**Hand-over note: desktop robot arm for school robotics benches**

I have just been with a supplier of robotics courses for schools and colleges. They want a desktop robot arm with six joints, laid out like a factory robot, so that pupils can program real arm movements at a desk. They expect to take 1,000 a year.

**What it must do**
- Hold 100 g at the tool in any pose, and carry it through slow lessons.
- Reach at least 320 mm from the vertical base axis to the tool fixing.
- Turn at least 160° at every joint except the elbow, which needs 90°.
- Weigh no more than 800 g without its leads, so that a pupil can carry it.

**What it must fit**
- It is screwed to the customer's boards. These have M3 threads in two rows 79 mm apart, and the spacing along a row varies from 55 to 70 mm. The foot must stay inside a 100 mm square.
- Their tools push onto a micro-servo spline, 4.8 mm across with 20 teeth.
- Their controller has seven channels with 50 Hz hobby-servo pulses and three-way plugs at 2.54 mm pitch. It feeds 6 V from a fused 15 A supply with a stop switch.

**Where it works**
- Dry classrooms, on a desk, for a few hours a day. Pupils will block the arm by hand and drive it into things, so a stalled joint must not break the frame.
- Teachers replace burnt-out servos themselves with ordinary hand tools.

The customer has no view on how it is made or who makes it.

---

**What 100 g at full reach asks for**

The payload weighs 0.98 N. With the tool about 330 mm from the shoulder, it alone asks 0.98 × 0.33 = 0.32 N m there. The arm's own weight brings the shoulder to an estimated 0.82 N m, still to be tested. Weight far out is therefore the main enemy.

A standard 6 V servo stalls at 1.08 N m. I rate it for holding at 1.08 / 2.5 = 0.43 N m. A micro servo stalls at 0.22 N m and is rated at 0.088 N m. Blocked joints are normal here, so the frame has to take the stall torques.

**Where the seven servos go**

| Choice | Taken | Alternative | Why it loses |
|---|---|---|---|
| Shoulder | two servos, one a side | one servo | 0.82 N m against 0.43 rated |
| | | one servo geared 2:1 | a 180° servo then gives 90°; 160° is asked |
| Elbow | servo in the upper arm, crank and link | servo on the elbow axis | 55 g moved out 56 mm adds 0.03 N m, leaving 0.01 at the shoulder |
| Forearm roll | servo behind the elbow | servo 100 mm further forward | adds 0.054 N m at the elbow, whose servo has 0.015 to spare |
| Base | servo turns, ball bearing carries | servo carries too | about 1 N m of tipping on a plastic bore 7.7 mm long is a 130 N couple |

Wrist pitch and tool roll take micro servos. The second one's spline is the tool fixing the customer asks for.

**Reach with an elbow that never straightens**

The upper arm is 133.5 mm long. The wrist lies 188 mm ahead of the elbow and 17.5 mm off its axis. The elbow opens 105° and stops 41.5° short of straight. Shoulder to wrist is then √(133.5² + 188.8² + 2 × 133.5 × 188.8 × cos 36.2°) = 307 mm. The shoulder stands 41 mm ahead of the base axis and the tool adds 22 mm, so the reach is about 370 mm.

**A turntable that leaves the servo little but torque**

A 6805 bearing, 25 × 37 × 7 mm, takes the weight and tipping. Its inner ring is pinched between a turned hub and a washer, both fixed to the base. Its outer ring sits in a turned cup under the turret's floor, clamped by an eared ring.

The base servo hangs shaft down in a slit plate, with its horn in the hub. The plate stops the case turning but gives at about 30 N/mm along the shaft. A height error of 0.3 mm therefore loads the servo with only 9 N.

**Two shoulder servos that must not fight**

The servos sit outside the cheeks with their shafts inward, and each drives one side of the upper arm. Their own output bearings carry the arm. Two fixed cheeks would force any width error into those bearings, so the far cheek is a separate piece. Slots in the turret's floor give its foot 1 mm of travel each way, and it is screwed down last. One servo's pulse is trimmed in the controller until both draw the same current.

**Crank and link at the elbow**

The crank and lever are both 32 mm, the link is 61 mm and the pivots are 56 mm apart. The linkage passes on 0.77 of the servo's torque when folded and 1.28 when open. The worst pose asks an estimated 0.415 N m of the servo.

The elbow servo enters its plate bottom first, tilted 12°, so that its lead grommet passes under the sheet. That is why its window is 42 mm long for a 40.5 mm case. The housing swings on two flanged bearings, clamped on a turned axle.

**Forearm roll through one M4 bolt**

Four standoffs join the horn to two discs, and one disc has a hexagon for the bolt's head. The bolt runs through a bearing in the housing's front wall into a plug in the forearm tube. Nuts tightened to 2.2 N m should hold 1.6 N m by friction against a stall of 1.08. A radial screw locks the bolt as well.

At the tube's front end one screw carries the roll torque if friction fails: 1.08 / 0.0095 = 114 N. On a 4 mm screw in a 0.9 mm wall that is 32 MPa.

**Torque, joint by joint**

| Joint | Asked, holding 100 g | Rated |
|---|---|---|
| Base | none on a level desk | 0.43 N m |
| Shoulder | 0.82 N m (estimate) | 0.86 N m |
| Elbow, at the servo | 0.415 N m (estimate) | 0.43 N m |
| Forearm roll | under 0.05 N m | 0.43 N m |
| Wrist pitch | 0.98 × 0.022 = 0.022 N m, plus the wrist's own weight | 0.088 N m |
| Tool roll | near zero with a centred load | 0.088 N m |

**Folded sheet for a thousand arms**

At 1,000 a year, laser-cut and folded sheet needs no dedicated tool for each piece, and a design change is a new cutting file. Moulded frame parts would need a tool each. Steel of the same thickness would weigh nearly three times as much. Inside bend radii equal the sheet's thickness. Bearing seats are reamed after cutting.

| Pieces | Material | Process |
|---|---|---|
| Base, turret, far cheek, elbow housing | aluminium 5052-H32, 2 mm | laser, fold; tap or ream where needed |
| Arm sides, crank, link, servo plate, roll bracket, roll and key discs, hub washer, bearing ring | aluminium 5052-H32, 2 mm | laser; tap or ream where needed |
| Fork, wrist carrier, horn plate | aluminium 5052-H32, 1.5 mm, for less weight at the far end | laser; the first two folded; tap or ream where needed |
| Turntable hub, bearing cup, elbow axle, two tube plugs | aluminium 6061-T6 | turn; drill or tap where needed |
| Two bracket blocks | aluminium 6061-T6 | saw, drill, tap |
| Tube | aluminium 6063-T6 | turn the ends, drill, polish |
| Link spacer | brass C360 | turn |

Bought in are the servos and horns, seven ball bearings, 15 brass standoffs, a spacer sleeve, a clinched bush, and the screws, nuts, washers, plugs, ties and spiral wraps. Fused extension leads with their clips are still to be added.

**Leads that cross five joints**

The elbow and roll leads run inside the upper arm and cross the shoulder at its axis, in a loop between two ties. They join the base and shoulder leads in one wrap behind the turret. The two wrist leads hang in a second wrap. Loops on the table give the slack for the base turn and the wrist's travel. Cores and plugs bear 3 A, so a chafed lead could burn before the 15 A supply's fuse blows. Seven short extension leads must therefore go in the box, to lie between the arm's plugs and the controller. They aren't in the model yet and have to be specified before release. Each needs a 3 A fuse in its red core, close to the controller's end, which passes a 2.5 A stall. The arm's plugs would fit the controller without them, so they must be plugged on before packing, with a clip over each joint to keep them there.

**Building it and changing a servo**

1. Build the turntable, then seat the base servo in its horn before tightening its plate.
2. Fit the near shoulder servo and arm side, then the far half, and screw the far foot down last.
3. Screw on the base from below.
4. Slide the roll drive into the elbow housing, and set its bracket in line with the bearing.
5. Hang the housing on the axle, then add the crank, link and forearm.
6. Tie the leads.

The servos are held by screws with removable thread lock. Only the small bearings and the axle are bonded.

**Check against the brief**

| Target | Verdict |
|---|---|
| Hold 100 g in any pose | to be tested; the estimates lie inside the ratings, by only 3 to 5% at shoulder and elbow |
| Carry it slowly | to be tested; acceleration and a long tool may bring the servos to about 125% of rated, so the tool length and acceleration that stay inside the ratings must first be worked out, or stronger servos chosen |
| Reach 320 mm | met, about 370 mm |
| 160°, elbow 90° | met, 180° and 105°, with servos that turn 180° |
| 800 g | met; plates and servos give 640 g at first estimate, and about 700 g with all fittings. That is without the guards, which must stay within the 100 g left |
| Board threads | met; rows 79 mm apart, slots suit 52.4 to 71.6 mm |
| Foot in 100 mm square | met, 90 × 85 mm |
| Tool spline | met, 4.8 mm and 20 teeth |
| Controller and 15 A supply | met; seven plugs, and 5 × 2.5 + 2 × 0.7 = 13.9 A with all stalled. The leads' own 3 A fuses are still missing from the model |
| Frame survives a stall | to be tested, the fork above all |
| Servo change with hand tools | to be tested at every joint. At the wrist, once the carrier is out, a 3 mm driver reaches the pitch servo's horn screw through the bearing's 4 mm bore; the base servo goes in before the arm |
| 1,000 a year | processes suit it; not costed |
| Dry classroom, a few hours a day | dry air suits the metals; servo heat and wear over such a day aren't shown, and need an endurance run under load |

**Trade-offs I accept**

- No joint has a brake, so the arm sinks when the stop switch opens. It can nip a finger at the shoulder or elbow, so the gaps that close there need guards. That need is missed. Their shape has to be worked out so that they clear the arm, the crank and link and the leads through the whole travel. The nip left has to be measured, and the added grams set against the thin torque margins.
- There are no limit switches, and the only position sensors are those inside the servos.
- The tool axis lies 3.3 mm to one side of the forearm's axis.
- The crank pin has four threads and the horns 2.5 mm of thread, so their screws take 0.5 N m at most.

The model that follows still has unguarded gaps and lacks the fused extension leads, and both hold up its release to schools.

design.py (build123d, millimetres) builds the pieces and their assembly, and ends with product, the parts list, where each made piece names the folder of its shop programs. Its other words: bodies: what moves as one, the first standing still; joins: how the copies of a body hold; joints: a tree, each at 0 in the pose drawn; loops: pins that close a linkage; cables: drawn only; order: each copy with the way it comes from, and how far; show: about six seconds of the product at work; stands: false if it is held, hung or bolted down; mounted: what a wall, door or bench holds; carries: the load of its use; yearly: how many are made in a year; spec: the ratings, loads, sizes and flows of such a product; drives: what moves each axis; tools: tool points with their payload. Part 1 of 2:

FILE: design.py
"""Desktop servo arm: six joints and seven hobby servos in a frame of folded aluminium sheet."""

from functools import cache
from math import acos, atan2, cos, degrees, hypot, radians, sin

from build123d import *


# Sheet and screws
T, THIN = 2, 1.5  # sheet of the frame, and of the wrist
BEND_R = T  # the inside radius of every bend is its sheet's thickness
BEND, THIN_BEND = 2 * T, 2 * THIN
RELIEF = 1  # how far a slot along a bend runs into the flats
M2_CLEAR, M2_LOOSE, M3_CLEAR, M3_LOOSE, M4_CLOSE = 2.2, 2.5, 3.4, 3.6, 4.2
SPARE_D = 3.2  # close holes for M3 screws, and for the user's own fittings
LEAD_IN = 0.3
BOND = 0.03  # play for retaining compound
WASHER_T, M4_NUT, THIN_NUT = 0.5, 3.2, 2
STANDOFF_FLATS = 4.7

SHOULDER_X, SHOULDER_Z = -41, 82
ARM_LENGTH, ARM_ANGLE = 133.5, 10
FOREARM_LENGTH, FOREARM_ANGLE = 188, 23.5
ROLL_HEIGHT = 17.5  # of the roll axis above the elbow
WRIST_ANGLE = 7
CRANK_LENGTH, LINK_LENGTH, LEVER_LENGTH = 32, 61, 32

# Standard servo (MG996R), heights from its bottom; its 25-tooth disc horn
SERVO_L, SERVO_W, SERVO_SHAFT = 40.5, 20, 10.1
SERVO_MID = SERVO_L / 2 - SERVO_SHAFT
LUG_SPAN, LUG_W, LUG_Z, LUG_T = 53.6, 18.6, 26.6, 2.5
LUG_TOP = LUG_Z + LUG_T
LUG_HOLES = [(SERVO_MID + x, y) for x in (-24.5, 24.5) for y in (-5, 5)]
CASE_HOLES = [(SERVO_MID + x, y) for x in (-17.7, 17.7) for y in (-7.5, 7.5)]
CASE_SEAT, CASE_TOP, BOSS_TOP, JOURNAL_Z, SPLINE_TOP = 1.6, 36.6, 38.7, 31, 42.9
LEAD_Z, GROMMET_L = 4.5, 5
SPLINE_D, SPLINE_TEETH = 5.9, 25
HORN_D, HORN_T, HORN_HUB_D, HORN_H, HORN_Z, HORN_SEAT = 21, 2.5, 8.2, 6.1, 46.1, 1.8
HORN_CIRCLE = 14
HORN_HOLES = [(HORN_CIRCLE / 2 * cos(radians(a)), HORN_CIRCLE / 2 * sin(radians(a))) for a in (45, 135, 225, 315)]
WINDOW_L, WINDOW_W, WINDOW_R = SERVO_L + 0.5, SERVO_W + 0.5, 1

# Micro servo (MG90S), heights from its bottom; its nylon horn
MICRO_L, MICRO_W, MICRO_SHAFT = 22.8, 12.2, 6
MICRO_MID = MICRO_L / 2 - MICRO_SHAFT
MICRO_SPAN, MICRO_LUG_Z, MICRO_LUG_TOP = 32.2, 18.5, 21
MICRO_HOLES = [MICRO_MID - 14, MICRO_MID + 14]
MICRO_BODY_TOP, MICRO_TOWER_TOP, MICRO_JOURNAL_Z, MICRO_TOP = 23, 28.5, 23.5, 32.3
MICRO_SPLINE_D, MICRO_TEETH = 4.8, 20
MICRO_HORN_T, MICRO_HORN_HOLES = 1.5, [-6.5, 6.5]
MICRO_HORN_SEATS = [(x * cos(radians(a)), x * sin(radians(a))) for a in (0, 135) for x in MICRO_HORN_HOLES]  # the second pair lies half a tooth on
MICRO_WINDOW_L, MICRO_WINDOW_W = 23.4, 12.8

# Bearings: 6805 in the turntable, flanged MF104 and F623 in the pivots
TURN_BORE, TURN_OD, TURN_W = 25, 37, 7
PIVOT_OD, PIVOT_W = 10, 4
SEAT_D = PIVOT_OD + BOND  # reamed; each bearing is bonded in once its inner ring is clamped
MF104_FLANGE, F623_FLANGE = 0.8, 1
LINK_SHIM = 0.5

# Base
BASE_FRONT, BASE_LENGTH, BASE_H, SPLAY = -43.5, 85, 17.5, 10
BASE_REAR = BASE_FRONT + BASE_LENGTH
DECK_FRONT, DECK_REAR, DECK_HALF = -19.5, 37.5, 26
DECK_SLOT = (-6, 25)
BASE_BEND = 90 - SPLAY
SKIRT = (BASE_H - 2 * BEND + (BEND + BEND_R) * cos(radians(BASE_BEND))) / sin(radians(BASE_BEND))
FOOT_ROOT = DECK_HALF + (BEND + BEND_R) * sin(radians(BASE_BEND)) + SKIRT * cos(radians(BASE_BEND))
FOOT_L, FOOT_EDGE, FOOT_SLOT_Y, FOOT_RELIEF = 23, 45, 39.5, 10
FOOT_CENTRES = [BASE_FRONT + FOOT_L / 2, BASE_REAR - FOOT_L / 2]

# Turntable
TURN_STANDOFF, TURN_STUD, TURN_SOCKET = 6, 8, 3.5
RING_Z = BASE_H + TURN_STANDOFF
BEARING_Z = RING_Z + T
FLOOR_Z = BEARING_Z + TURN_W + T
RING_OD, RING_ID, RING_SCREW_R = 41, 33, 21.5
RING_HOLES = [(RING_SCREW_R * cos(radians(a)), RING_SCREW_R * sin(radians(a))) for a in (45, 135, 225, 315)]
CUP_OD, CUP_BORE, CUP_DEPTH, CUP_PILOT_D, CUP_PILOT_L = 48, TURN_OD + 0.02, 2, 36, 1.5  # H7 for the outer ring
CUP_H = CUP_DEPTH + T
HUB_RIM_D, HUB_RIM_T, HUB_BORE, HUB_FLOOR, HUB_PINCH, HUB_HOLE = 28.5, 1.5, 21.2, 3.9, 0.1, 7
HUB_SEAT_D = TURN_BORE + 0.01  # k5 in the bearing
BASE_HORN_Z = BEARING_Z + HUB_PINCH + HUB_FLOOR

# Turret
TURRET_HALF, CHEEK_R, SERVO_TILT = 31, 23, 45
FLOOR_FRONT, FLOOR_REAR, FLOOR_SLOT = -32, 31, (-14, 9)
FLOOR_HALF, FLOOR_TOP = TURRET_HALF - BEND, FLOOR_Z + T
CHEEK_FOOT, CHEEK_SCREWS, CHEEK_SET = 19.5, [(-25, 23), (25, 23)], 1  # the far cheek is set sideways to suit the arm
PLATE_STANDOFF = 8
PLATE_Z = FLOOR_TOP + PLATE_STANDOFF
PLATE_HOLES = [(25.5, -10), (25.5, 10)]
PLATE_HALF, SLIT_FRONT, SLIT_REAR, SLIT_HALF = 17.5, -29, 20, 14.3

# Upper arm and linkage, from the shoulder along the arm
ARM_HALF = 14
ARM_GAP = 2 * (ARM_HALF - T)
ELBOW_SERVO_AT = (77.5, 3.2)
ELBOW_WINDOW_L, ENTRY_TILT, ENTRY_DEPTH = 42, 12, 16.5  # the elbow servo goes in bottom first, tilted to get its grommet under the sheet
ARM_STANDOFFS = [(18.5, 3.5), *[(ELBOW_SERVO_AT[0] + x, ELBOW_SERVO_AT[1] + z) for x, z in LUG_HOLES[2:]]]  # the last two take the elbow servo's rear screws
ARM_EYE_AT, ARM_EYE_D = (51.5, 2.5), 7.5
CRANK_Y = HORN_Z - HORN_T - LUG_Z + ARM_HALF  # its outer face
LINK_Y = CRANK_Y - T - LINK_SHIM - F623_FLANGE  # its outer face
SPACER_D, SPACER_BORE = 5, 3.1

# Elbow housing, from the elbow backward
HOUSING_HALF, WALL_X, WALL_HALF = 18, -24, 11
SIGHT_X, SIGHT_D = -13.3, 9.5  # the hole beside the front wall
SPACER_L = LINK_Y + F623_FLANGE - PIVOT_W - HOUSING_HALF
ELBOW_FLOAT = 0.1  # under each bearing's flange, for the folded width
AXLE_HALF = HOUSING_HALF + ELBOW_FLOAT + MF104_FLANGE - PIVOT_W
AXLE_D, AXLE_HOLE, AXLE_THREAD = 9, 7, 10
SPIGOT_D, SPIGOT_L = AXLE_HOLE - BOND, AXLE_HALF - ARM_GAP / 2

# Roll drive, from the front wall's bearing backward
SLEEVE_X, SLEEVE_L = WALL_X - MF104_FLANGE + PIVOT_W, 10
ROLL_DISC_X = SLEEVE_X + SLEEVE_L + M4_NUT + T  # between the two discs, under the bolt's head
ROLL_STANDOFF, ROLL_STUD, ROLL_SOCKET = 10, 4, 6
ROLL_SERVO_X = ROLL_DISC_X + T + ROLL_STANDOFF + HORN_Z
BOLT_FLATS, BOLT_HEAD, BOLT_L = 7, 2.8, 35
BRACKET_X, BRACKET_HALF = ROLL_SERVO_X - LUG_TOP - T, HOUSING_HALF - T - 0.5
BRACKET_SCREWS = [(28, 6.5), (28, 17.5)]
BLOCK_L, BLOCK_W, BLOCK_LOW, BLOCK_HIGH, BLOCK_SCREWS = 10, 5, 3.5, 27.5, [12, 24]
BLOCK_X, BLOCK_Y = BRACKET_X + T, HOUSING_HALF - T - BLOCK_W / 2

# Forearm
TUBE_D, TUBE_WALL, TUBE_L, TUBE_SEAT_D = 20, 1, 95.5, 18.2
TUBE_X = -29  # rear face of the rear plug
PLUG_D, PLUG_L, PLUG_RIM, PLUG_WAIST_D, PLUG_WAIST = TUBE_SEAT_D - 0.05, 12, 1, 8, (2, 5)
RADIAL_AT, RADIAL_ANGLE = 8.5, 40  # the tube's screws, from each plug's face and above level
TUBE_FRONT_X = TUBE_X - TUBE_L - 2 * PLUG_RIM
TUBE_HOLES = [RADIAL_AT - PLUG_RIM, TUBE_L + PLUG_RIM - RADIAL_AT]
TUBE_SEAT_L = PLUG_L
SHAFT_SCREW_L, SET_SCREW_L = 10, 6

# Wrist, from the pitch axis backward
FORK_HALF, FORK_L, FORK_WEB_HALF = 18, 57, 10
BUSH_D, BUSH_L = 7.1, 4  # self-clinching M4 standoff
CARRIER_GAP, CARRIER_FLOOR = 15, -12
CARRIER_NEAR = PIVOT_W - MF104_FLANGE - FORK_HALF + BUSH_L - THIN
CARRIER_FAR = CARRIER_NEAR + CARRIER_GAP + 2 * THIN
TOOL_Y = (CARRIER_NEAR + CARRIER_FAR) / 2
MICRO_HORN_Z = FORK_HALF + MICRO_LUG_TOP - CARRIER_FAR
CARRIER_STANDOFFS = [(-13.5, 0), (20.5, 6)]
CARRIER_BRIDGES = [(-12, MICRO_MID - MICRO_WINDOW_L / 2), (MICRO_MID + MICRO_WINDOW_L / 2, 24)]

# Leads
CORE_D, WRAP_D, WRIST_WRAP_D = 1.2, 9, 7
LEAD_T = CORE_D + 0.1  # from lead to lead, where they lie on each other
JR_L, JR_W, JR_T, JR_PITCH = 14, 7.9, 2.7, 2.54  # JR servo plug, three ways
TIE_W, TIE_T, TIE_SPAN, TIE_SLOT = 2.5, 1, 7.5, (3.5, 2)  # cable ties
FLOOR_TIE_AT, WRAP_TIE_AT = (-28, 12.5), (FLOOR_REAR - 3, -17)

BELOW = (Align.CENTER, Align.CENTER, Align.MAX)
ABOVE = (Align.CENTER, Align.CENTER, Align.MIN)


# Sketches that several pieces share

def outline(*corners):
    """A polygon; a corner's third number is its radius."""
    with BuildSketch() as sketch:
        with BuildLine():
            Polyline(*[c[:2] for c in corners], close=True)
        make_face()
        for x, y, radius in (c for c in corners if len(c) == 3):
            fillet(sketch.vertices().sort_by_distance((x, y, 0))[0], radius)
    return sketch.sketch


def bend_section(centre, start, angle=90, sheet=T):
    """The sheet's section through a bend."""
    with BuildSketch() as sketch:
        with BuildLine():
            inner, outer = (CenterArc(centre, r, start, angle) for r in (sheet, 2 * sheet))
            Line(inner @ 0, outer @ 0)
            Line(inner @ 1, outer @ 1)
        make_face()
    return sketch.sketch


def relief(span, y):
    """The part of a slot along a bend that lies in a flat."""
    with BuildSketch() as sketch:
        with Locations((sum(span) / 2, y)):
            RectangleRounded(span[1] - span[0], 4 * RELIEF, RELIEF * 1.5)
    return sketch.sketch


def servo_cutout(ribs=True, length=WINDOW_L):
    """Window and four tapped M3 holes (49 x 10) for a standard servo, about its shaft."""
    with BuildSketch() as sketch:
        with Locations((SERVO_MID, 0)):
            RectangleRounded(length, WINDOW_W, WINDOW_R)
            if ribs:
                SlotOverall(LUG_SPAN - 2, 2)
        with Locations(*LUG_HOLES):
            Circle(3 / 2)
    return sketch.sketch


def horn_cutout(centre_d):
    """Holes for a disc horn: four M3 on a 14 mm circle."""
    with BuildSketch() as sketch:
        Circle(centre_d / 2)
        with Locations(*HORN_HOLES):
            Circle(SPARE_D / 2)
    return sketch.sketch


def holes(*spots):
    """Round holes, each x, y and diameter."""
    with BuildSketch() as sketch:
        for x, y, d in spots:
            with Locations((x, y)):
                Circle(d / 2)
    return sketch.sketch


def slot(start, end, width):
    with BuildSketch() as sketch:
        SlotCenterPoint(((start[0] + end[0]) / 2, (start[1] + end[1]) / 2), end, width)
    return sketch.sketch


def spline_section(d, teeth):
    with BuildSketch() as sketch:
        Polygon(*[Vector(d / 2 - 0.25 * (k % 2), 0).rotate(Axis.Z, k * 180 / teeth) for k in range(2 * teeth)], align=None)
    return sketch.sketch


def side_plane(y):
    """A plane across the robot at y, with X and Z as its axes; it looks toward -y."""
    return Plane.XZ.offset(-y)


def bearing_seat(at, inward, sheet=T):
    """The reamed seat of a flanged bearing in the sheet, with its lead-in."""
    with BuildPart() as seat:
        with Locations(Plane(at, z_dir=inward)):
            Cylinder(SEAT_D / 2, sheet, align=ABOVE)
            Cone(SEAT_D / 2 + LEAD_IN, SEAT_D / 2, LEAD_IN, align=ABOVE)
    return seat.part


def turned_by(angle, *spots):
    return [tuple(Vector(spot).rotate(Axis.Z, angle))[:2] for spot in spots]


def turned(*profile):
    """The half section (radius, z) of a round piece."""
    return Plane.XZ * outline(*profile)


# Base and turntable

@cache
def make_base():
    out = Vector(0, sin(radians(BASE_BEND)), cos(radians(BASE_BEND)))
    skirt_plane = Plane(Vector(0, DECK_HALF, BASE_H - BEND) + out * BEND_R, x_dir=(1, 0, 0), z_dir=out)
    front_heel, rear_heel = BASE_FRONT + FOOT_L, BASE_REAR - FOOT_L
    apron = SKIRT + 2.6
    with BuildPart() as base:
        with BuildSketch(Plane.XY.offset(BASE_H - T)):  # deck
            add(outline((DECK_FRONT, 0), (DECK_REAR, 0), (DECK_REAR, DECK_HALF), (DECK_FRONT, DECK_HALF)))
            add(relief(DECK_SLOT, DECK_HALF + RELIEF), mode=Mode.SUBTRACT)
        extrude(amount=T)
        for start, end in ((DECK_FRONT, DECK_SLOT[0]), (DECK_SLOT[1], DECK_REAR)):
            extrude(Plane.YZ.offset(start) * bend_section((DECK_HALF, BASE_H - BEND), SPLAY, BASE_BEND), end - start, dir=(1, 0, 0))
        with BuildSketch(skirt_plane):
            add(outline((DECK_FRONT, 0), (DECK_REAR, 0), (BASE_REAR, 5, 2), (BASE_REAR, SKIRT), (rear_heel, SKIRT),
                        (rear_heel, SKIRT - 1), (rear_heel - T, SKIRT - 1), (rear_heel - T, apron),  # bend reliefs
                        (front_heel + T, apron), (front_heel + T, SKIRT - 1), (front_heel, SKIRT - 1), (front_heel, SKIRT),
                        (BASE_FRONT, SKIRT), (BASE_FRONT, 8), (-38, 4), (-25, -1.5, 1), (-22, 1, 1)))
            add(relief(DECK_SLOT, -RELIEF), mode=Mode.SUBTRACT)
            add(holes((-31.5, 4.5, 3)), mode=Mode.SUBTRACT)
        extrude(amount=T)
        for centre, inward in zip(FOOT_CENTRES, (1, -1)):
            toe, heel = centre - inward * FOOT_L / 2, centre + inward * FOOT_L / 2
            for start in (centre - FOOT_L / 2, centre + FOOT_RELIEF / 2):
                extrude(Plane.YZ.offset(start) * bend_section((FOOT_ROOT, BEND), 180 + SPLAY, BASE_BEND), (FOOT_L - FOOT_RELIEF) / 2, dir=(1, 0, 0))
            with BuildSketch():
                add(outline((toe, FOOT_ROOT), (heel, FOOT_ROOT), (heel - inward * 2, FOOT_EDGE, 4), (toe, FOOT_EDGE, 4)))
                with Locations((centre, FOOT_SLOT_Y)):
                    SlotOverall(13, M3_CLEAR, mode=Mode.SUBTRACT)
            extrude(amount=T)
        mirror(about=Plane.XZ)
        extrude(Plane.XY.offset(BASE_H - T) * horn_cutout(HUB_HOLE), T, mode=Mode.SUBTRACT)
    return base.part


@cache
def make_turntable_hub():
    seat, rim, bore, neck = HUB_SEAT_D / 2, HUB_RIM_D / 2, HUB_BORE / 2, TURN_W - HUB_PINCH
    top = neck + HUB_RIM_T
    with BuildPart() as hub:
        revolve(turned((HUB_HOLE / 2, 0), (seat - LEAD_IN, 0), (seat, LEAD_IN), (seat, neck), (rim, neck), (rim, top), (bore + LEAD_IN, top),
                       (bore, top - LEAD_IN), (bore, HUB_FLOOR), (HUB_HOLE / 2, HUB_FLOOR)), Axis.Z)
        extrude(holes(*[(x, y, SPARE_D) for x, y in HORN_HOLES]), HUB_FLOOR, mode=Mode.SUBTRACT)
    return hub.part


@cache
def make_hub_washer():
    with BuildPart() as washer:
        with BuildSketch():
            Circle(HUB_RIM_D / 2)
            add(horn_cutout(HUB_HOLE), mode=Mode.SUBTRACT)
        extrude(amount=T)
    return washer.part


@cache
def make_bearing_ring():
    with BuildPart() as ring:
        with BuildSketch() as plan:
            Circle(RING_OD / 2)
            with Locations(*RING_HOLES):
                Circle(3.8)
            fillet([v for v in plan.vertices() if abs(hypot(v.X, v.Y) - RING_OD / 2) < 0.01 and abs(v.Y) > 1], 1.5)
            add(holes((0, 0, RING_ID), *[(x, y, SPARE_D) for x, y in RING_HOLES]), mode=Mode.SUBTRACT)
        extrude(amount=T)
    return ring.part


@cache
def make_bearing_cup():
    """It takes the turntable bearing's outer ring, and its pilot stands in the turret's floor."""
    rim, bore, pilot, top = CUP_OD / 2, CUP_BORE / 2, CUP_PILOT_D / 2, CUP_H + CUP_PILOT_L
    with BuildPart() as cup:
        revolve(turned((bore + LEAD_IN, 0), (rim, 0), (rim, CUP_H), (pilot, CUP_H), (pilot, top - LEAD_IN), (pilot - LEAD_IN, top), (RING_ID / 2, top),
                       (RING_ID / 2, CUP_DEPTH), (bore, CUP_DEPTH), (bore, LEAD_IN)), Axis.Z)
        extrude(holes(*[(x, y, 3) for x, y in RING_HOLES]), CUP_H, mode=Mode.SUBTRACT)
    return cup.part


# Turret

CHEEK_LUG_HOLES = [(SHOULDER_X + x, SHOULDER_Z + z) for x, z in turned_by(-SERVO_TILT, *LUG_HOLES)]


def cheek(root_z):
    """A side of the turret, down to its bend."""
    with BuildSketch() as sketch:
        with BuildLine():
            crown = CenterArc((SHOULDER_X, SHOULDER_Z), CHEEK_R, SERVO_TILT, 190)
            Polyline(crown @ 1, (FLOOR_FRONT - 1, root_z + 1), (FLOOR_FRONT, root_z), (FLOOR_REAR, root_z), (FLOOR_REAR, 45.5), (22.5, 54.5),
                     (13.5, 55.5), (-2.5, 71.5), (-2.5, 77), crown @ 0)
        make_face()
        with Locations(Location((SHOULDER_X, SHOULDER_Z), -SERVO_TILT)):
            add(servo_cutout(), mode=Mode.SUBTRACT)
            add(holes((-8.3, 15, SPARE_D), (-8.3, -15, SPARE_D), (1, 18.5, SPARE_D), (1, -18.5, SPARE_D), (26.5, 19.5, SPARE_D)), mode=Mode.SUBTRACT)
        add(slot((-1.5, 61), (5.3, 54.2), 4), mode=Mode.SUBTRACT)
        add(holes((21.5, 49.5, SPARE_D)), mode=Mode.SUBTRACT)
        add(relief(FLOOR_SLOT, root_z - RELIEF), mode=Mode.SUBTRACT)
    return sketch.sketch


@cache
def make_turret():
    """The floor and the near cheek."""
    root_z, far_edge = FLOOR_Z + BEND, FLOOR_HALF + CHEEK_SET
    with BuildPart() as turret:
        extrude(side_plane(-TURRET_HALF) * cheek(root_z), T, dir=(0, 1, 0))
        for start, end in ((FLOOR_FRONT, FLOOR_SLOT[0]), (FLOOR_SLOT[1], FLOOR_REAR)):
            extrude(Plane.YZ.offset(start) * bend_section((-FLOOR_HALF, root_z), 180), end - start, dir=(1, 0, 0))
        with BuildSketch(Plane.XY.offset(FLOOR_Z)):
            add(outline((FLOOR_FRONT, -FLOOR_HALF), (FLOOR_REAR, -FLOOR_HALF), (FLOOR_REAR, far_edge, 2), (FLOOR_FRONT, far_edge, 2)))
            add(relief(FLOOR_SLOT, -FLOOR_HALF - RELIEF), mode=Mode.SUBTRACT)
            add(holes((0, 0, CUP_PILOT_D + 0.2), *[(x, y, M3_CLEAR) for x, y in RING_HOLES + PLATE_HOLES]), mode=Mode.SUBTRACT)
            for x, y in CHEEK_SCREWS:
                add(slot((x, y - CHEEK_SET), (x, y + CHEEK_SET), SPARE_D), mode=Mode.SUBTRACT)
            with Locations(FLOOR_TIE_AT), GridLocations(0, TIE_SPAN + TIE_T, 1, 2):
                RectangleRounded(*TIE_SLOT, 0.4, mode=Mode.SUBTRACT)
            with Locations(WRAP_TIE_AT):
                RectangleRounded(*TIE_SLOT, 0.4, rotation=90, mode=Mode.SUBTRACT)
        extrude(amount=T)
    return turret.part


@cache
def make_far_cheek():  # its foot is screwed on the turret's floor
    root_z = FLOOR_TOP + BEND
    (x, z), = turned_by(ARM_ANGLE, ARM_STANDOFFS[0])
    with BuildPart() as side:
        with BuildSketch(side_plane(TURRET_HALF)):
            add(cheek(root_z))
            add(holes((SHOULDER_X + x, SHOULDER_Z + z, 6)), mode=Mode.SUBTRACT)  # lets the arm's front screw through
        extrude(amount=T)
        for start, end in ((FLOOR_FRONT, FLOOR_SLOT[0]), (FLOOR_SLOT[1], FLOOR_REAR)):
            extrude(Plane.YZ.offset(start) * bend_section((FLOOR_HALF, root_z), 270), end - start, dir=(1, 0, 0))
        with BuildSketch(Plane.XY.offset(FLOOR_TOP)):
            add(outline((FLOOR_FRONT, CHEEK_FOOT, 2), (FLOOR_REAR, CHEEK_FOOT, 2), (FLOOR_REAR, FLOOR_HALF), (FLOOR_FRONT, FLOOR_HALF)))
            add(relief(FLOOR_SLOT, FLOOR_HALF + RELIEF), mode=Mode.SUBTRACT)
            add(holes(*[(x, y, 3) for x, y in CHEEK_SCREWS]), mode=Mode.SUBTRACT)
        extrude(amount=T)
    return side.part


@cache
def make_servo_plate():
    """A torque arm: the two rails outside the slit keep the base servo from turning, but give 30 N/mm along its shaft, so its height may be 0.3 off."""
    edge = [(FLOOR_REAR, PLATE_HALF, 4), (-34, PLATE_HALF, 3), (-39.5, 9, 3)]
    slit = [(SLIT_FRONT, SLIT_HALF - T, 0.9), (SLIT_FRONT, SLIT_HALF, 0.9), (SLIT_REAR, SLIT_HALF, 3)]
    with BuildPart() as plate:
        with BuildSketch():
            add(outline(*edge, *[(x, -y, r) for x, y, r in reversed(edge)]))
            add(outline(*slit, *[(x, -y, r) for x, y, r in reversed(slit)], *[(SLIT_REAR - T, side * (SLIT_HALF - T), 1) for side in (-1, 1)]), mode=Mode.SUBTRACT)
            add(servo_cutout(), rotation=180, mode=Mode.SUBTRACT)
            add(holes(*[(x, y, M3_LOOSE) for x, y in PLATE_HOLES]), mode=Mode.SUBTRACT)
        extrude(amount=T)
    return plate.part


# Upper arm and linkage

@cache
def make_arm_side():
    with BuildPart() as side:
        with BuildSketch():
            add(outline((-11, 11, 10.5), (-11, -10, 10), (21, -24, 5), (55, -20, 60), (86, -18, 60), (105, -18.6, 8), (113, -14.5), (113.5, -12.8),
                        (118, -11.3), (120, -11.8), (127, -9.5, 10), (141.5, -8, 7), (141.5, 6, 6), (125, 16.8, 2), (120, 17.1), (110, 19, 20),
                        (85, 19.4, 40), (66, 17, 40), (35, 9.5, 30)))
            add(horn_cutout(HUB_HOLE), mode=Mode.SUBTRACT)
            with Locations(ELBOW_SERVO_AT):
                add(servo_cutout(ribs=False, length=ELBOW_WINDOW_L), mode=Mode.SUBTRACT)
            with Locations(Location((48.5, -12.2), 6)):
                RectangleRounded(27, 7, 0.5, mode=Mode.SUBTRACT)
            add(slot((116.5, 14), (121.5, 14), 3), mode=Mode.SUBTRACT)
            add(holes((33, 0, 5.5), (*ARM_EYE_AT, ARM_EYE_D), (104, -12.3, SPARE_D), (25, -18, SPARE_D)), mode=Mode.SUBTRACT)
            add(holes(*[(x, z, SPARE_D) for x, z in ARM_STANDOFFS], (ARM_LENGTH, 0, AXLE_HOLE)), mode=Mode.SUBTRACT)
        extrude(amount=T)
    return side.part


@cache
def make_elbow_axle():
    """Its spigots pass through the arm's sides and bear on the elbow bearings' inner rings. It is tapped M4 at both ends."""
    spigot, shoulder = SPIGOT_D / 2, ARM_GAP / 2
    end = [(AXLE_D / 2, shoulder), (spigot, shoulder), (spigot, AXLE_HALF - LEAD_IN), (spigot - LEAD_IN, AXLE_HALF),
           (2, AXLE_HALF), (2, AXLE_HALF - AXLE_THREAD), (3.3 / 2, AXLE_HALF - AXLE_THREAD)]
    with BuildPart() as axle:
        revolve(turned(*end, *[(r, -z) for r, z in reversed(end)]), Axis.Z)
    return axle.part


@cache
def make_crank():
    with BuildPart() as crank:
        with BuildSketch():
            Circle(HORN_D / 2 - 0.3)
            add(outline((0, -5.8), (CRANK_LENGTH + 5, -5, 4.8), (CRANK_LENGTH + 5, 5, 4.8), (0, 5.8)))
            add(horn_cutout(HORN_HUB_D + 0.2), rotation=45, mode=Mode.SUBTRACT)
            add(holes((CRANK_LENGTH, 0, 3)), mode=Mode.SUBTRACT)
        extrude(amount=T)
    return crank.part


@cache
def make_link():
    with BuildPart() as link:
        with BuildSketch():
            add(outline((0, -4.3), (31, -10.7, 10), (50, -10, 10), (LINK_LENGTH + 1, -4), (LINK_LENGTH - 2, 1.5), (47, -3.5, 8), (31, -4, 8), (0, 3)))
            add(holes((0, 0, 13), (LINK_LENGTH, 0, 13)))
        extrude(amount=T)
        add(bearing_seat((0, 0, 0), (0, 0, 1)), mode=Mode.SUBTRACT)
        add(bearing_seat((LINK_LENGTH, 0, T), (0, 0, -1)), mode=Mode.SUBTRACT)
    return link.part


@cache
def make_link_spacer():
    with BuildPart() as spacer:
        Cylinder(SPACER_D / 2, SPACER_L, align=ABOVE)
        Cylinder(SPACER_BORE / 2, SPACER_L, align=ABOVE, mode=Mode.SUBTRACT)
    return spacer.part


# Elbow housing

@cache
def make_elbow_housing():
    root_x, wall_flat = WALL_X + BEND, HOUSING_HALF - BEND
    low, high = ROLL_HEIGHT - WALL_HALF, ROLL_HEIGHT + WALL_HALF
    with BuildSketch() as side:
        add(outline((root_x, low), (-18.7, low), (-4, -11.5, 9), (6.5, -7, 4), (16, -7, 4), (22, -3.8, 2), (22.3, 0, 1), (26.5, 1.5, 1.5), (29.5, -4, 3.5),
                    (36.5, -4, 3.5), (36.5, 5.5, 2), (40, 8.5, 3), (40, high, 3), (30, high, 1), (26.5, 35, 2), (-1, 35, 4), (-11, high, 3), (root_x, high)))
        add(holes((SIGHT_X, ROLL_HEIGHT, SIGHT_D), (-1.3, 11.8, 7.5), (10, 9.5, 6), (19, 9.5, 4.2), (18, 0, 4.2), (36.3, 24.8, 4.2)), mode=Mode.SUBTRACT)
        add(holes(*[(x, z, M3_LOOSE) for x, z in BRACKET_SCREWS]), mode=Mode.SUBTRACT)  # the bracket is set to suit the roll bolt
        add(slot((36.3, 12.3), (36.3, 18), 3.2), mode=Mode.SUBTRACT)
        with Locations((12, 22.3)):
            RectangleRounded(18.5, 7.7, 1.5, mode=Mode.SUBTRACT)
    with BuildPart() as housing:
        extrude(side_plane(HOUSING_HALF) * side.sketch, T, dir=(0, -1, 0))
        add(bearing_seat((0, HOUSING_HALF, 0), (0, -1, 0)), mode=Mode.SUBTRACT)
        extrude(side_plane(HOUSING_HALF) * holes((LEVER_LENGTH, 0, SPARE_D)), T, dir=(0, -1, 0), mode=Mode.SUBTRACT)
        extrude(Plane.XY.offset(low) * bend_section((root_x, wall_flat), 90), high - low, dir=(0, 0, 1))
        mirror(about=Plane.XZ)
        with Locations((WALL_X + T / 2, 0, ROLL_HEIGHT)):
            Box(T, 2 * wall_flat, high - low)
        add(bearing_seat((WALL_X, 0, ROLL_HEIGHT), (1, 0, 0)), mode=Mode.SUBTRACT)
    return housing.part


@cache
def make_roll_bracket():
    edge = [(9, -1.5, 1.5), (BRACKET_HALF, BLOCK_LOW, 2), (BRACKET_HALF, 57, 2), (10, 63, 2)]
    with BuildPart() as bracket:
        with BuildSketch():
            add(outline(*edge, *[(-y, z, r) for y, z, r in reversed(edge)]))
            with Locations(Location((0, ROLL_HEIGHT), 90)):
                add(servo_cutout(), mode=Mode.SUBTRACT)
            for side in (-1, 1):
                add(slot((side * 9, 55.5), (side * 9, 59.5), 2.5), mode=Mode.SUBTRACT)
                add(holes(*[(side * BLOCK_Y, z, 2) for z in BLOCK_SCREWS]), mode=Mode.SUBTRACT)
        extrude(amount=T)
    return bracket.part


@cache
def make_bracket_block():
    """One lies on each side of the housing; the play of its M2 screws takes up the housing's folded width."""
    with BuildPart() as block:
        with Locations((0, 0, BLOCK_LOW)):
            Box(BLOCK_L, BLOCK_W, BLOCK_HIGH - BLOCK_LOW, align=(Align.MIN, Align.CENTER, Align.MIN))
        extrude(Plane.XZ * holes(*[(x - BLOCK_X, z, 3) for x, z in BRACKET_SCREWS]), BLOCK_W / 2, both=True, mode=Mode.SUBTRACT)
        extrude(Plane.YZ * holes(*[(0, z, M2_LOOSE) for z in BLOCK_SCREWS]), BLOCK_L, mode=Mode.SUBTRACT)
    return block.part


# Forearm: round pieces stand on z, with the radial screws along x

@cache
def make_roll_disc():
    with BuildPart() as disc:
        with BuildSketch():
            Circle(HORN_D / 2)
            add(horn_cutout(M4_CLOSE), mode=Mode.SUBTRACT)
        extrude(amount=T)
    return disc.part


@cache
def make_key_disc():
    """Its hexagon drives the roll bolt's head."""
    with BuildPart() as disc:
        with BuildSketch():
            Circle(HORN_D / 2)
            add(horn_cutout(M4_CLOSE), mode=Mode.SUBTRACT)
            RegularPolygon(BOLT_FLATS / 2 + 0.05, 6, major_radius=False, mode=Mode.SUBTRACT)
        extrude(amount=T)
    return disc.part


@cache
def make_tube_plug():
    """Its outer face lies on z = 0, and it is tapped M4 along and across."""
    rim, body, waist, (land, ring_z) = TUBE_D / 2, PLUG_D / 2, PLUG_WAIST_D / 2, PLUG_WAIST
    with BuildPart() as plug:
        revolve(turned((2, LEAD_IN), (2 + LEAD_IN, 0), (rim, 0), (rim, PLUG_RIM), (body, PLUG_RIM), (body, land), (waist, land), (waist, ring_z), (body, ring_z),
                       (body, PLUG_L - 0.5), (body - 0.5, PLUG_L), (2, PLUG_L)), Axis.Z)
        extrude(Plane.YZ * holes((0, RADIAL_AT, 4)), rim, both=True, mode=Mode.SUBTRACT)
    return plug.part


@cache
def make_tube():
    outer, inner, seat = TUBE_D / 2, TUBE_D / 2 - TUBE_WALL, TUBE_SEAT_D / 2
    end = [(inner, TUBE_SEAT_L), (seat, TUBE_SEAT_L), (seat, LEAD_IN), (seat + LEAD_IN, 0), (outer, 0)]
    with BuildPart() as tube:
        revolve(turned(*end, *[(r, TUBE_L - z) for r, z in reversed(end)]), Axis.Z)
        extrude(Plane.YZ * holes(*[(0, z, M4_CLOSE) for z in TUBE_HOLES]), TUBE_D, both=True, mode=Mode.SUBTRACT)
    return tube.part


# Wrist

def fork_side(nose):
    with BuildSketch() as sketch:
        add(outline((nose, 11, 10.8), (nose, -11, 10.8), (19.5, -13.2), (21.5, -12.1), (34.5, -12.9), (36, -14.3), (47, -15, 10), (FORK_L - THIN_BEND, -11),
                    (FORK_L - THIN_BEND, 11), (47, 15, 10)))
        add(holes(*[(26 + 7.4 * k, 8.7 + 0.5 * k, SPARE_D) for k in range(3)]), mode=Mode.SUBTRACT)
        add(slot((30.7, -5), (38, -5), 3.6), mode=Mode.SUBTRACT)
    return sketch.sketch


@cache
def make_fork():
    """A driver reaches the carrier's two far screws past the far side's shorter nose, and through a hole in it."""
    root_x, web_flat = FORK_L - THIN_BEND, FORK_HALF - THIN_BEND
    with BuildPart() as fork:
        extrude(Plane.XY.offset(-FORK_WEB_HALF) * bend_section((root_x, web_flat), 0, sheet=THIN), 2 * FORK_WEB_HALF, dir=(0, 0, 1))
        mirror(about=Plane.XZ)
        with BuildSketch(Plane.YZ.offset(FORK_L - THIN)):
            Rectangle(2 * web_flat, 2 * FORK_WEB_HALF)
            Circle(M4_CLOSE / 2, mode=Mode.SUBTRACT)
        extrude(amount=THIN)
        extrude(side_plane(-FORK_HALF) * fork_side(-13), THIN, dir=(0, 1, 0))
        add(bearing_seat((0, -FORK_HALF, 0), (0, 1, 0), THIN), mode=Mode.SUBTRACT)
        with BuildSketch(side_plane(FORK_HALF)):  # micro servo, holes 28 apart
            add(fork_side(-11.8))
            with Locations((MICRO_MID, 0)):
                Rectangle(MICRO_WINDOW_L, MICRO_WINDOW_W, mode=Mode.SUBTRACT)
            add(holes(*[(x, 0, M2_CLEAR) for x in MICRO_HOLES]), mode=Mode.SUBTRACT)
            add(holes((*turned_by(WRIST_ANGLE, CARRIER_STANDOFFS[1])[0], SPARE_D)), mode=Mode.SUBTRACT)
        extrude(amount=THIN)
    return fork.part


@cache
def make_wrist_carrier():
    root_y, root_z = CARRIER_NEAR + THIN_BEND, CARRIER_FLOOR + THIN_BEND
    (front, opening), (closing, rear) = CARRIER_BRIDGES
    with BuildPart() as carrier:
        with BuildSketch(side_plane(CARRIER_NEAR + THIN)):
            add(outline((front, root_z), (rear, root_z), (rear, 9.7, 3), (-6, 6.5, 4), (-16.8, 2.7, 3), (-16.8, -3, 3), (front, root_z + 2, 1)))
            add(relief((opening, closing), root_z - RELIEF), mode=Mode.SUBTRACT)
            add(holes((0, 0, BUSH_D), *[(x, z, SPARE_D) for x, z in CARRIER_STANDOFFS]), mode=Mode.SUBTRACT)
        extrude(amount=THIN)
        for start, end in CARRIER_BRIDGES:
            extrude(Plane.YZ.offset(start) * bend_section((root_y, root_z), 180, sheet=THIN), end - start, dir=(1, 0, 0))
        with BuildSketch(Plane.XY.offset(CARRIER_FLOOR)):
            add(outline((front, root_y), (rear, root_y), (rear, 0, 1), (rear - 5, CARRIER_FAR, 1), (front + 3, CARRIER_FAR, 1), (front, 2, 1)))
            with Locations((MICRO_MID, TOOL_Y + MICRO_WINDOW_W / 2)):  # the window is open toward the bend
                Rectangle(MICRO_WINDOW_L, CARRIER_GAP, align=(Align.CENTER, Align.MAX), mode=Mode.SUBTRACT)
            add(holes(*[(x, TOOL_Y, M2_CLEAR) for x in MICRO_HOLES]), mode=Mode.SUBTRACT)
        extrude(amount=THIN)
    return carrier.part


@cache
def make_horn_plate():
    with BuildPart() as plate:
        with BuildSketch():
            add(outline((-16.8, -3, 3), (-5, -6.5, 4), (8, -8, 4), (24, 2.5, 3), (24, 9.7, 3), (-6, 7.5, 4), (-16.8, 2.7, 3)))
            add(holes((0, 0, 4.5), *[(x, z, 2) for x, z in MICRO_HORN_SEATS], *[(x, z, SPARE_D) for x, z in CARRIER_STANDOFFS]), mode=Mode.SUBTRACT)
        extrude(amount=THIN)
    return plate.part


# Bought servos: z along the shaft from the bottom, the case toward +x

@cache
def make_servo_case():
    with BuildPart() as case:
        with BuildSketch():
            with Locations((SERVO_MID, 0)):
                RectangleRounded(SERVO_L, SERVO_W, 1.2)
        extrude(amount=CASE_TOP - 3)
        with BuildSketch(Plane.XY.offset(CASE_TOP - 3)):  # raised gear cover
            add(outline((-SERVO_SHAFT + 0.5, -9.5, 1.5), (24, -9.5, 1), (24, 9.5, 1), (-SERVO_SHAFT + 0.5, 9.5, 1.5)))
        extrude(amount=3)
        with Locations((21.5, 0, CASE_TOP - 3)):
            Cylinder(5.5, 1.5, align=ABOVE)
        with Locations((0, 0, CASE_TOP)):
            Cone(6.8, 5.3, BOSS_TOP - CASE_TOP, align=ABOVE)
        with Locations((18, 0, CASE_TOP)):  # recess for the label
            Box(10, 17, 0.2, align=BELOW, mode=Mode.SUBTRACT)
        with BuildSketch(Plane.XY.offset(LUG_Z)):
            with Locations((SERVO_MID, 0)):
                RectangleRounded(LUG_SPAN, LUG_W, 1.5)
            for x, y in LUG_HOLES:
                add(holes((x, y, 4.4)), mode=Mode.SUBTRACT)
                add(slot((x, y), (x + (4 if x > 0 else -4), y), 2.6), mode=Mode.SUBTRACT)
        extrude(amount=LUG_T)
        with Locations((SERVO_MID, 0, LUG_TOP)):
            Box(LUG_SPAN - 4, 1.4, 1.2, align=ABOVE)
        for z in (4, 23.6):  # seams of the three-part case
            with BuildSketch(Plane.XY.offset(z)):
                with Locations((SERVO_MID, 0)):
                    Rectangle(SERVO_L + 1, SERVO_W + 1)
                    RectangleRounded(SERVO_L - 0.5, SERVO_W - 0.5, 1, mode=Mode.SUBTRACT)
            extrude(amount=0.3, mode=Mode.SUBTRACT)
        with BuildSketch():  # corners sunk for the case screws
            with Locations(*[(x + (1 if x > 0 else -1), y + (1 if y > 0 else -1)) for x, y in CASE_HOLES]):
                RectangleRounded(6.4, 6.4, 2.2)
        extrude(amount=CASE_SEAT, mode=Mode.SUBTRACT)
        extrude(holes(*[(x, y, 2) for x, y in CASE_HOLES]), 28, mode=Mode.SUBTRACT)
        extrude(Plane.XY.offset(JOURNAL_Z) * holes((0, 0, 6.05)), BOSS_TOP, mode=Mode.SUBTRACT)
    return case.part


@cache
def make_servo_output():
    with BuildPart() as output:
        extrude(Plane.XY.offset(JOURNAL_Z + 0.1) * holes((0, 0, 6)), BOSS_TOP - JOURNAL_Z + 0.2)
        extrude(Plane.XY.offset(BOSS_TOP) * spline_section(SPLINE_D, SPLINE_TEETH), SPLINE_TOP - BOSS_TOP)
        with Locations((0, 0, SPLINE_TOP)):
            Cylinder(1.5, 7, align=BELOW, mode=Mode.SUBTRACT)
    return output.part


@cache
def make_servo_grommet():
    with BuildPart() as grommet:
        with BuildSketch(Plane.YZ.offset(-SERVO_SHAFT)):
            with Locations((0, LEAD_Z)):
                RectangleRounded(6.8, 3.8, 0.8)
        extrude(amount=-GROMMET_L, taper=5)
        with Locations((-SERVO_SHAFT - GROMMET_L / 2, 0, LEAD_Z)):
            Box(GROMMET_L, 3 * CORE_D + 0.3, CORE_D + 0.2, mode=Mode.SUBTRACT)
    return grommet.part


@cache
def make_horn():
    """A 25-tooth aluminium disc horn, its outer face on z = 0."""
    with BuildPart() as horn:
        Cylinder(HORN_D / 2, HORN_T, align=BELOW)
        chamfer(horn.edges().filter_by(GeomType.CIRCLE), LEAD_IN)
        Cylinder(HORN_HUB_D / 2, HORN_H, align=BELOW)
        Cylinder(3, HORN_SEAT, align=BELOW, mode=Mode.SUBTRACT)
        extrude(holes((0, 0, SPARE_D), *[(x, y, 3) for x, y in HORN_HOLES]), -HORN_H, mode=Mode.SUBTRACT)
        extrude(Plane.XY.offset(SPLINE_TOP - HORN_Z) * spline_section(SPLINE_D, SPLINE_TEETH), -HORN_H, mode=Mode.SUBTRACT)
    return horn.part


@cache
def make_micro_case():
    with BuildPart() as case:
        with BuildSketch():
            with Locations((MICRO_MID, 0)):
                RectangleRounded(MICRO_L, MICRO_W, 0.8)
        extrude(amount=MICRO_BODY_TOP)
        extrude(Plane.XY.offset(MICRO_BODY_TOP) * holes((0, 0, 11.6), (6, 0, 5.6)), MICRO_TOWER_TOP - MICRO_BODY_TOP)
        with BuildSketch(Plane.XY.offset(MICRO_LUG_Z)):
            with Locations((MICRO_MID, 0)):
                RectangleRounded(MICRO_SPAN, MICRO_W - 0.4, 0.8)
            add(holes(*[(x, 0, M2_CLEAR) for x in MICRO_HOLES]), mode=Mode.SUBTRACT)
        extrude(amount=MICRO_LUG_TOP - MICRO_LUG_Z)
        for z in (5.5, 16.5):  # seams of the three-part case
            with BuildSketch(Plane.XY.offset(z)):
                with Locations((MICRO_MID, 0)):
                    Rectangle(MICRO_L + 1, MICRO_W + 1)
                    RectangleRounded(MICRO_L - 0.4, MICRO_W - 0.4, 0.6, mode=Mode.SUBTRACT)
            extrude(amount=0.25, mode=Mode.SUBTRACT)
        with BuildSketch():  # sunk heads of the case screws
            with Locations((MICRO_MID, 0)), GridLocations(19, 8.6, 2, 2):
                Circle(1.3)
                Circle(1, mode=Mode.SUBTRACT)
        extrude(amount=0.8, mode=Mode.SUBTRACT)
        extrude(Plane.XY.offset(MICRO_JOURNAL_Z) * holes((0, 0, 4.95)), MICRO_TOP, mode=Mode.SUBTRACT)
    return case.part


@cache
def make_micro_output():
    with BuildPart() as output:
        extrude(Plane.XY.offset(MICRO_JOURNAL_Z + 0.1) * holes((0, 0, 4.9)), MICRO_TOWER_TOP - MICRO_JOURNAL_Z)
        extrude(Plane.XY.offset(MICRO_TOWER_TOP) * spline_section(MICRO_SPLINE_D, MICRO_TEETH), MICRO_TOP - MICRO_TOWER_TOP)
        with Locations((0, 0, MICRO_TOP)):
            Cylinder(1, 5, align=BELOW, mode=Mode.SUBTRACT)
    return output.part


@cache
def make_micro_horn():
    """The micro servo's two-armed horn, its outer face on z = 0."""
    with BuildPart() as horn:
        extrude(slot(*[(x, 0) for x in MICRO_HORN_HOLES], 4.6), -MICRO_HORN_T)
        Cylinder(3.5, 4.2, align=BELOW)
        extrude(holes((0, 0, M2_CLEAR), *[(x, 0, M2_CLEAR) for x in MICRO_HORN_HOLES]), -MICRO_HORN_T, mode=Mode.SUBTRACT)
        extrude(Plane.XY.offset(MICRO_TOP - MICRO_HORN_Z) * spline_section(MICRO_SPLINE_D, MICRO_TEETH), -4, mode=Mode.SUBTRACT)
    return horn.part


@cache
def make_servo_plug():
    """The lead enters at x = 0; two bevelled edges key the plug."""
    with BuildPart() as housing:
        Box(JR_L, JR_W, JR_T, align=(Align.MIN, Align.CENTER, Align.MIN))
        chamfer(housing.edges().filter_by(Axis.X).group_by(Axis.Z)[-1], 0.6)
        with Locations(*[(JR_L, k * JR_PITCH, JR_T / 2) for k in (-1, 0, 1)]):
            Box(12, 1, 1, mode=Mode.SUBTRACT)
        with Locations(*[(9, k * JR_PITCH * 0.9, JR_T) for k in (-1, 0, 1)]):
            Box(3, 1.4, 0.8, mode=Mode.SUBTRACT)
    return housing.part


# Standard parts

@cache
def ring(outside, bore, height):
    with BuildPart() as part:
        Cylinder(outside / 2, height, align=ABOVE)
        Cylinder(bore / 2, height, align=ABOVE, mode=Mode.SUBTRACT)
    return part.part


@cache
def race(outside, bore):
    """A ring of the turntable bearing."""
    with BuildPart() as part:
        add(ring(outside, bore, TURN_W))
        chamfer([e for e in part.edges().filter_by(GeomType.CIRCLE) if round(2 * e.radius, 1) in (TURN_BORE, TURN_OD)], LEAD_IN)
    return part.part


@cache
def flanged_outer_ring(inner_d, flange_d, flange_t):
    """Outer ring and shields of a flanged bearing: flange on z = 0, seat toward +z."""
    shield, land, seat = inner_d / 2 + 0.1, PIVOT_OD / 2 - 0.8, PIVOT_OD / 2
    with BuildPart() as part:
        revolve(turned((shield, 0.3), (land, 0.3), (land, 0), (flange_d / 2, 0), (flange_d / 2, flange_t), (seat, flange_t), (seat, PIVOT_W),
                       (land, PIVOT_W), (land, PIVOT_W - 0.3), (shield, PIVOT_W - 0.3)), Axis.Z)
    return part.part


@cache
def screw(kind, d, length):
    head_d, head_h, key = {("cap", 3): (5.5, 3, 2.5), ("cap", 4): (7, 4, 3), ("button", 3): (5.7, 1.65, 2), ("pan", 2): (4, 1.6, 0)}[kind, d]
    with BuildPart() as part:
        Cylinder(head_d / 2, head_h, align=ABOVE)
        fillet(part.edges().sort_by(Axis.Z)[-1], head_h * (0.1 if kind == "cap" else 0.7))
        Cylinder(d / 2, length, align=BELOW)
        chamfer(part.edges().sort_by(Axis.Z)[0], 0.12 * d)
        with BuildSketch(Plane.XY.offset(head_h)):
            if key:
                RegularPolygon(key / 2, 6, major_radius=False)
            else:
                Rectangle(2, 0.5)
                Rectangle(0.5, 2)
        extrude(amount=-0.55 * head_h, mode=Mode.SUBTRACT)
    return part.part


@cache
def washer_screw(length):
    """An M3 cap screw with its captive washer, which lies on z = 0."""
    with BuildPart() as part:
        Cylinder(3, WASHER_T, align=ABOVE)
        with Locations((0, 0, WASHER_T)):
            add(screw("cap", 3, length))
    return part.part


@cache
def hex_bolt(d, length):
    with BuildPart() as part:
        add(hexagon(d, BOLT_FLATS, BOLT_HEAD))
        with Locations((0, 0, BOLT_HEAD)):
            Cylinder(d / 2, BOLT_HEAD + length, align=BELOW)
        chamfer(part.edges().sort_by(Axis.Z)[0], 0.12 * d)
    return part.part

@cache
def set_screw(d, length):
    with BuildPart() as part:
        Cylinder(d / 2, length, align=BELOW)
        chamfer(part.edges().sort_by(Axis.Z)[0], 0.12 * d)
        with BuildSketch():
            RegularPolygon(d / 4, 6, major_radius=False)
        extrude(amount=-0.4 * length, mode=Mode.SUBTRACT)
    return part.part


@cache
def hexagon(d, flats, height, stud=0, socket=0):
    """A nut or a standoff on z = 0; a stud stands below it, and then its thread is only as deep as socket."""
    with BuildPart() as part:
        with BuildSketch():
            RegularPolygon(flats / 2, 6, major_radius=False)
        extrude(amount=height)
        edge = flats * 0.06
        revolve(turned((0, 0), (flats / 2, 0), (flats * 0.6, edge), (flats * 0.6, height - edge), (flats / 2, height), (0, height)), Axis.Z, mode=Mode.INTERSECT)
        with Locations((0, 0, height)):
            Cylinder(d / 2, socket or height, align=BELOW, mode=Mode.SUBTRACT)
        if stud:
            Cylinder(d / 2, stud, align=BELOW)
    return part.part


@cache
def lock_nut():
    """M3, with a nylon insert."""
    with BuildPart() as part:
        add(hexagon(3, 5.5, 2.4))
        add(ring(5.2, 3, 4))
    return part.part


@cache
def cable_tie(width, height, radius):
    """As drawn tight: its loop is width by height inside and stands on y = 0, with the head on top."""
    with BuildPart() as tie:
        with BuildSketch():
            for grow, mode in ((TIE_T, Mode.ADD), (0, Mode.SUBTRACT)):
                x, low, high = width / 2 + grow, -grow, height + grow
                add(outline((-x, low, 0.2 + grow), (x, low, 0.2 + grow), (x, high, radius + grow), (-x, high, radius + grow)), mode=mode)
        extrude(amount=TIE_W / 2, both=True)
        with Locations((0, height, 0)):
            Box(4, 3.5, 4.5, align=(Align.CENTER, Align.MIN, Align.CENTER))
    return tie.part


# Frames of the links: x along the link, y across the robot

def turn(angle):
    return Rot(0, -angle, 0)


def on(frame, x, y, z, way, x_dir=None):
    """A place in a link's frame, with the piece's z along way."""
    return frame * Plane((x, y, z), x_dir=x_dir or ((0, 1, 0) if way[0] else (1, 0, 0)), z_dir=way).location


def point(frame, x=0, y=0, z=0):
    return (frame * Pos(x, y, z)).position


def heading(frame, x, y, z):
    return point(frame, x, y, z) - point(frame)


UP, DOWN, NEAR, FAR, BACK, AHEAD = (0, 0, 1), (0, 0, -1), (0, -1, 0), (0, 1, 0), (1, 0, 0), (-1, 0, 0)
FLIP = Rot(180, 0, 0)
GROUND = Location()
SHOULDER = Pos(SHOULDER_X, 0, SHOULDER_Z)
ARM = SHOULDER * turn(ARM_ANGLE)
ELBOW = ARM * Pos(ARM_LENGTH, 0, 0) * turn(-ARM_ANGLE - FOREARM_ANGLE)
ROLL = ELBOW * Pos(0, 0, ROLL_HEIGHT)
FORK = ROLL * Pos(-FOREARM_LENGTH, 0, 0)
WRIST = FORK * turn(WRIST_ANGLE)
RADIAL = (0, -cos(radians(RADIAL_ANGLE)), sin(radians(RADIAL_ANGLE)))

# The four-bar closes below the arm
crank_axis, lever_pin = point(ARM, ELBOW_SERVO_AT[0], 0, ELBOW_SERVO_AT[1]), point(ELBOW, LEVER_LENGTH)
diagonal = lever_pin - crank_axis
CRANK_ANGLE = degrees(atan2(diagonal.Z, diagonal.X) - acos((CRANK_LENGTH**2 + diagonal.length**2 - LINK_LENGTH**2) / (2 * CRANK_LENGTH * diagonal.length)))
CRANK = Pos(crank_axis) * turn(CRANK_ANGLE)
crank_pin = point(CRANK, CRANK_LENGTH)
LINK = Pos(crank_pin) * turn(degrees(atan2(lever_pin.Z - crank_pin.Z, lever_pin.X - crank_pin.X)))

# Servos 1 to 5: base, near shoulder, far shoulder, elbow, roll
SERVOS = [
    on(GROUND, 0, 0, BASE_HORN_Z + HORN_Z, DOWN, AHEAD),
    on(SHOULDER * turn(-SERVO_TILT), 0, -TURRET_HALF - LUG_TOP, 0, FAR),
    on(SHOULDER * turn(-SERVO_TILT), 0, TURRET_HALF + LUG_TOP, 0, NEAR),
    on(ARM, ELBOW_SERVO_AT[0], LUG_Z - ARM_HALF, ELBOW_SERVO_AT[1], NEAR),
    on(ROLL, ROLL_SERVO_X, 0, 0, AHEAD, UP),
]
HORNS = [
    on(GROUND, 0, 0, BASE_HORN_Z, DOWN),
    on(ARM, 0, -ARM_HALF, 0, FAR),
    on(ARM, 0, ARM_HALF, 0, NEAR),
    on(CRANK * turn(45), 0, -CRANK_Y - HORN_T, 0, NEAR),
    on(ROLL, ROLL_SERVO_X - HORN_Z, 0, 0, AHEAD, RADIAL),
]
# Micro servos 1 and 2: wrist pitch, tool roll
MICROS = [on(FORK, 0, FORK_HALF + MICRO_LUG_TOP, 0, NEAR), on(WRIST, 0, TOOL_Y, CARRIER_FLOOR + THIN + MICRO_LUG_TOP, DOWN)]
MICRO_HORN = on(WRIST, 0, CARRIER_FAR, 0, NEAR)
TOOL_POINT = point(MICROS[1], z=MICRO_TOP)
ROLL_DISC = on(ROLL, ROLL_DISC_X, 0, 0, AHEAD, RADIAL)
REAR_PLUG, FRONT_PLUG = on(ROLL, TUBE_X, 0, 0, AHEAD, RADIAL), on(ROLL, TUBE_FRONT_X, 0, 0, BACK, RADIAL)
# MF104 bearings 1 to 4: near elbow, far elbow, roll, wrist; F623 bearings 1 and 2: crank end, lever end
PIVOTS = [on(ELBOW, 0, -AXLE_HALF - PIVOT_W, 0, FAR), on(ELBOW, 0, AXLE_HALF + PIVOT_W, 0, NEAR),
          on(ROLL, WALL_X - MF104_FLANGE, 0, 0, BACK), on(FORK, 0, -FORK_HALF - MF104_FLANGE, 0, FAR)]
LINK_PIVOTS = [on(LINK, 0, T + F623_FLANGE - LINK_Y, 0, NEAR), on(LINK, LINK_LENGTH, -LINK_Y - F623_FLANGE, 0, FAR)]


def lug_screw(servo, hole):
    """The elbow servo lies on its plate lugs down; the others have their lugs' tops against theirs."""
    return SERVOS[servo] * Pos(*hole, LUG_TOP) if servo == 3 else SERVOS[servo] * Pos(*hole, LUG_Z) * FLIP


# Lug screws run free in their threads, with thread lock. At 0.3 N m, which the plastic bears, each clamps with 500 N; a stall needs 54 N.
# The long ones go into the arm's standoffs, and through the top of the roll bracket.
LUG_SCREWS = [lug_screw(servo, hole) for servo in range(5) for hole in LUG_HOLES[:4 if servo < 3 else 2]]
LONG_LUG_SCREWS = [lug_screw(servo, hole) for servo in (3, 4) for hole in LUG_HOLES[2:]]
MICRO_SCREWS = [servo * Pos(x, 0, MICRO_LUG_Z) * FLIP for servo in MICROS for x in MICRO_HOLES]

# Cable ties, each with z along its leads and y toward them
ARM_TIE = on(ARM, ARM_EYE_AT[0], ARM_HALF, ARM_EYE_AT[1] - (ARM_EYE_D + TIE_SPAN) / 2 + 0.25, BACK, UP)
POST_TIE = on(ARM, ARM_STANDOFFS[0][0], 4, ARM_STANDOFFS[0][1] + STANDOFF_FLATS / 2, (1, 1, 0), (1, -1, 0))
FLOOR_TIE = on(GROUND, *FLOOR_TIE_AT, FLOOR_Z, BACK)
WRAP_TIE = on(GROUND, WRAP_TIE_AT[0] + TIE_SLOT[1] / 2, WRAP_TIE_AT[1], FLOOR_Z - 0.3 + WRAP_D / 2, NEAR, DOWN)
WRIST_TIE = on(FORK, MICRO_MID, FORK_HALF + 9, -MICRO_W / 2, NEAR)


# Leads. A route is a list of stations: a body, a point and, in a tie or an outlet, the way along the lead and across it.

def stations(body, frame, *points):
    return [(body, point(frame, *p), None, None) for p in points]


def held(body, tie, height, x=0, way=1):
    """The station in a tie's loop."""
    return body, point(tie, x, height), heading(tie, 0, 0, way), heading(tie, *BACK)


def ways(route):
    """The direction of a route at each of its stations."""
    steps = [(b[1] - a[1]).normalized() for a, b in zip(route, route[1:])]
    return [station[2] or (a + b).normalized() for station, a, b in zip(route, [steps[0], *steps], [*steps, steps[-1]])]


def widths(route):
    """The way across a flat lead at each station; it lies level at its far end and twists no more than it must."""
    along = ways(route)
    across = [Vector(UP).cross(along[-1])]
    for (*_, side), way in zip(reversed(route), reversed(along)):
        side = across[0] if side is None else side if side.dot(across[0]) > 0 else -side
        across.insert(0, (side - way * side.dot(way)).normalized())
    return across[:-1]


def layer(bundle, level):
    """The stations of one lead in a bundle."""
    return [(body, p + way.cross(side) * level * LEAD_T, way, side) for (body, p, *_), way, side in zip(bundle, ways(bundle), widths(bundle))]


def cable(d, finish, route, shift=0):
    return {"d": d, "finish": finish, "through": [[body, list(p + side * shift), list(way)] for (body, p, *_), way, side in zip(route, ways(route), widths(route))]}


def lead(body, servo, outlet_x, route, plug_at):
    """The three cores of a servo's lead, from its case to its plug."""
    outlet = (body, point(servo, -outlet_x, 0, LEAD_Z), heading(servo, *AHEAD), heading(servo, *FAR))
    plug = ("base", point(plug_at, z=JR_T / 2), heading(plug_at, *BACK), None)
    return [cable(CORE_D, f"{colour} plastic", [outlet, *route, plug], k * CORE_D) for k, colour in zip((-1, 0, 1), CORES)]


CORES = ("#4a2a1a", "#c0281e", "#ee8a1c")  # brown ground, red supply, orange pulse
# The main wrap's loop on the table is the slack for the base turn.
# It is tied to the turret's floor and passes behind the near cheek, not over it, clear of the crank and the link
MAIN_WRAP = [("turret", Vector(38, 9, 60), Vector(0, -1, -4).normalized(), None), held("turret", WRAP_TIE, T + WRAP_D / 2),
             *stations("turret", GROUND, (36.5, -38, 35.5)),
             *stations("base", GROUND, (34, -64, 26), (44, -92, 17), (68, -114, 9), (105, -142, 5), (140, -185, 5), (190, -205, 5), (218, -160, 5), (213, -92, 5))]
# The elbow and roll leads run inside the upper arm and cross the shoulder at its axis, in a loop between two ties
ARM_LEADS = [held("upper arm", ARM_TIE, T + LEAD_T, way=-1), *stations("upper arm", ARM, (33, 9, -4)), held("upper arm", POST_TIE, STANDOFF_FLATS + LEAD_T, way=-1),
             *stations("turret", SHOULDER, (4, -4, 2), (-10, -2, -6), (-7, 4, -28), (-1, 9, -41)), held("turret", FLOOR_TIE, T + LEAD_T),
             *stations("turret", GROUND, (-12, 14.5, 41), (22, 16, 41), (36, 7, 41)), *MAIN_WRAP[1:]]
# The wrist wrap hangs from a tie round the pitch servo, beside the tool's sweep. Its loop on the table is the slack for the first four joints.
WRIST_WRAP = [*stations("forearm", FORK, (-31, 45, -14), (-38, 42, -50)),
              *stations("base", GROUND, (-158, -28, 19), (-150, -85, 6), (-110, -135, 4), (-20, -170, 4), (130, -220, 4), (215, -222, 4), (244, -165, 4), (242, -92, 4))]
PLUGS = [Pos(196 + 8.5 * k, -60, 0) * Rot(0, 0, 90) for k in range(7)]  # in a row behind the robot, for the user's controller
OUTLET, UNDER_TIE = SERVO_SHAFT + GROMMET_L, MICRO_W + LEAD_T / 2
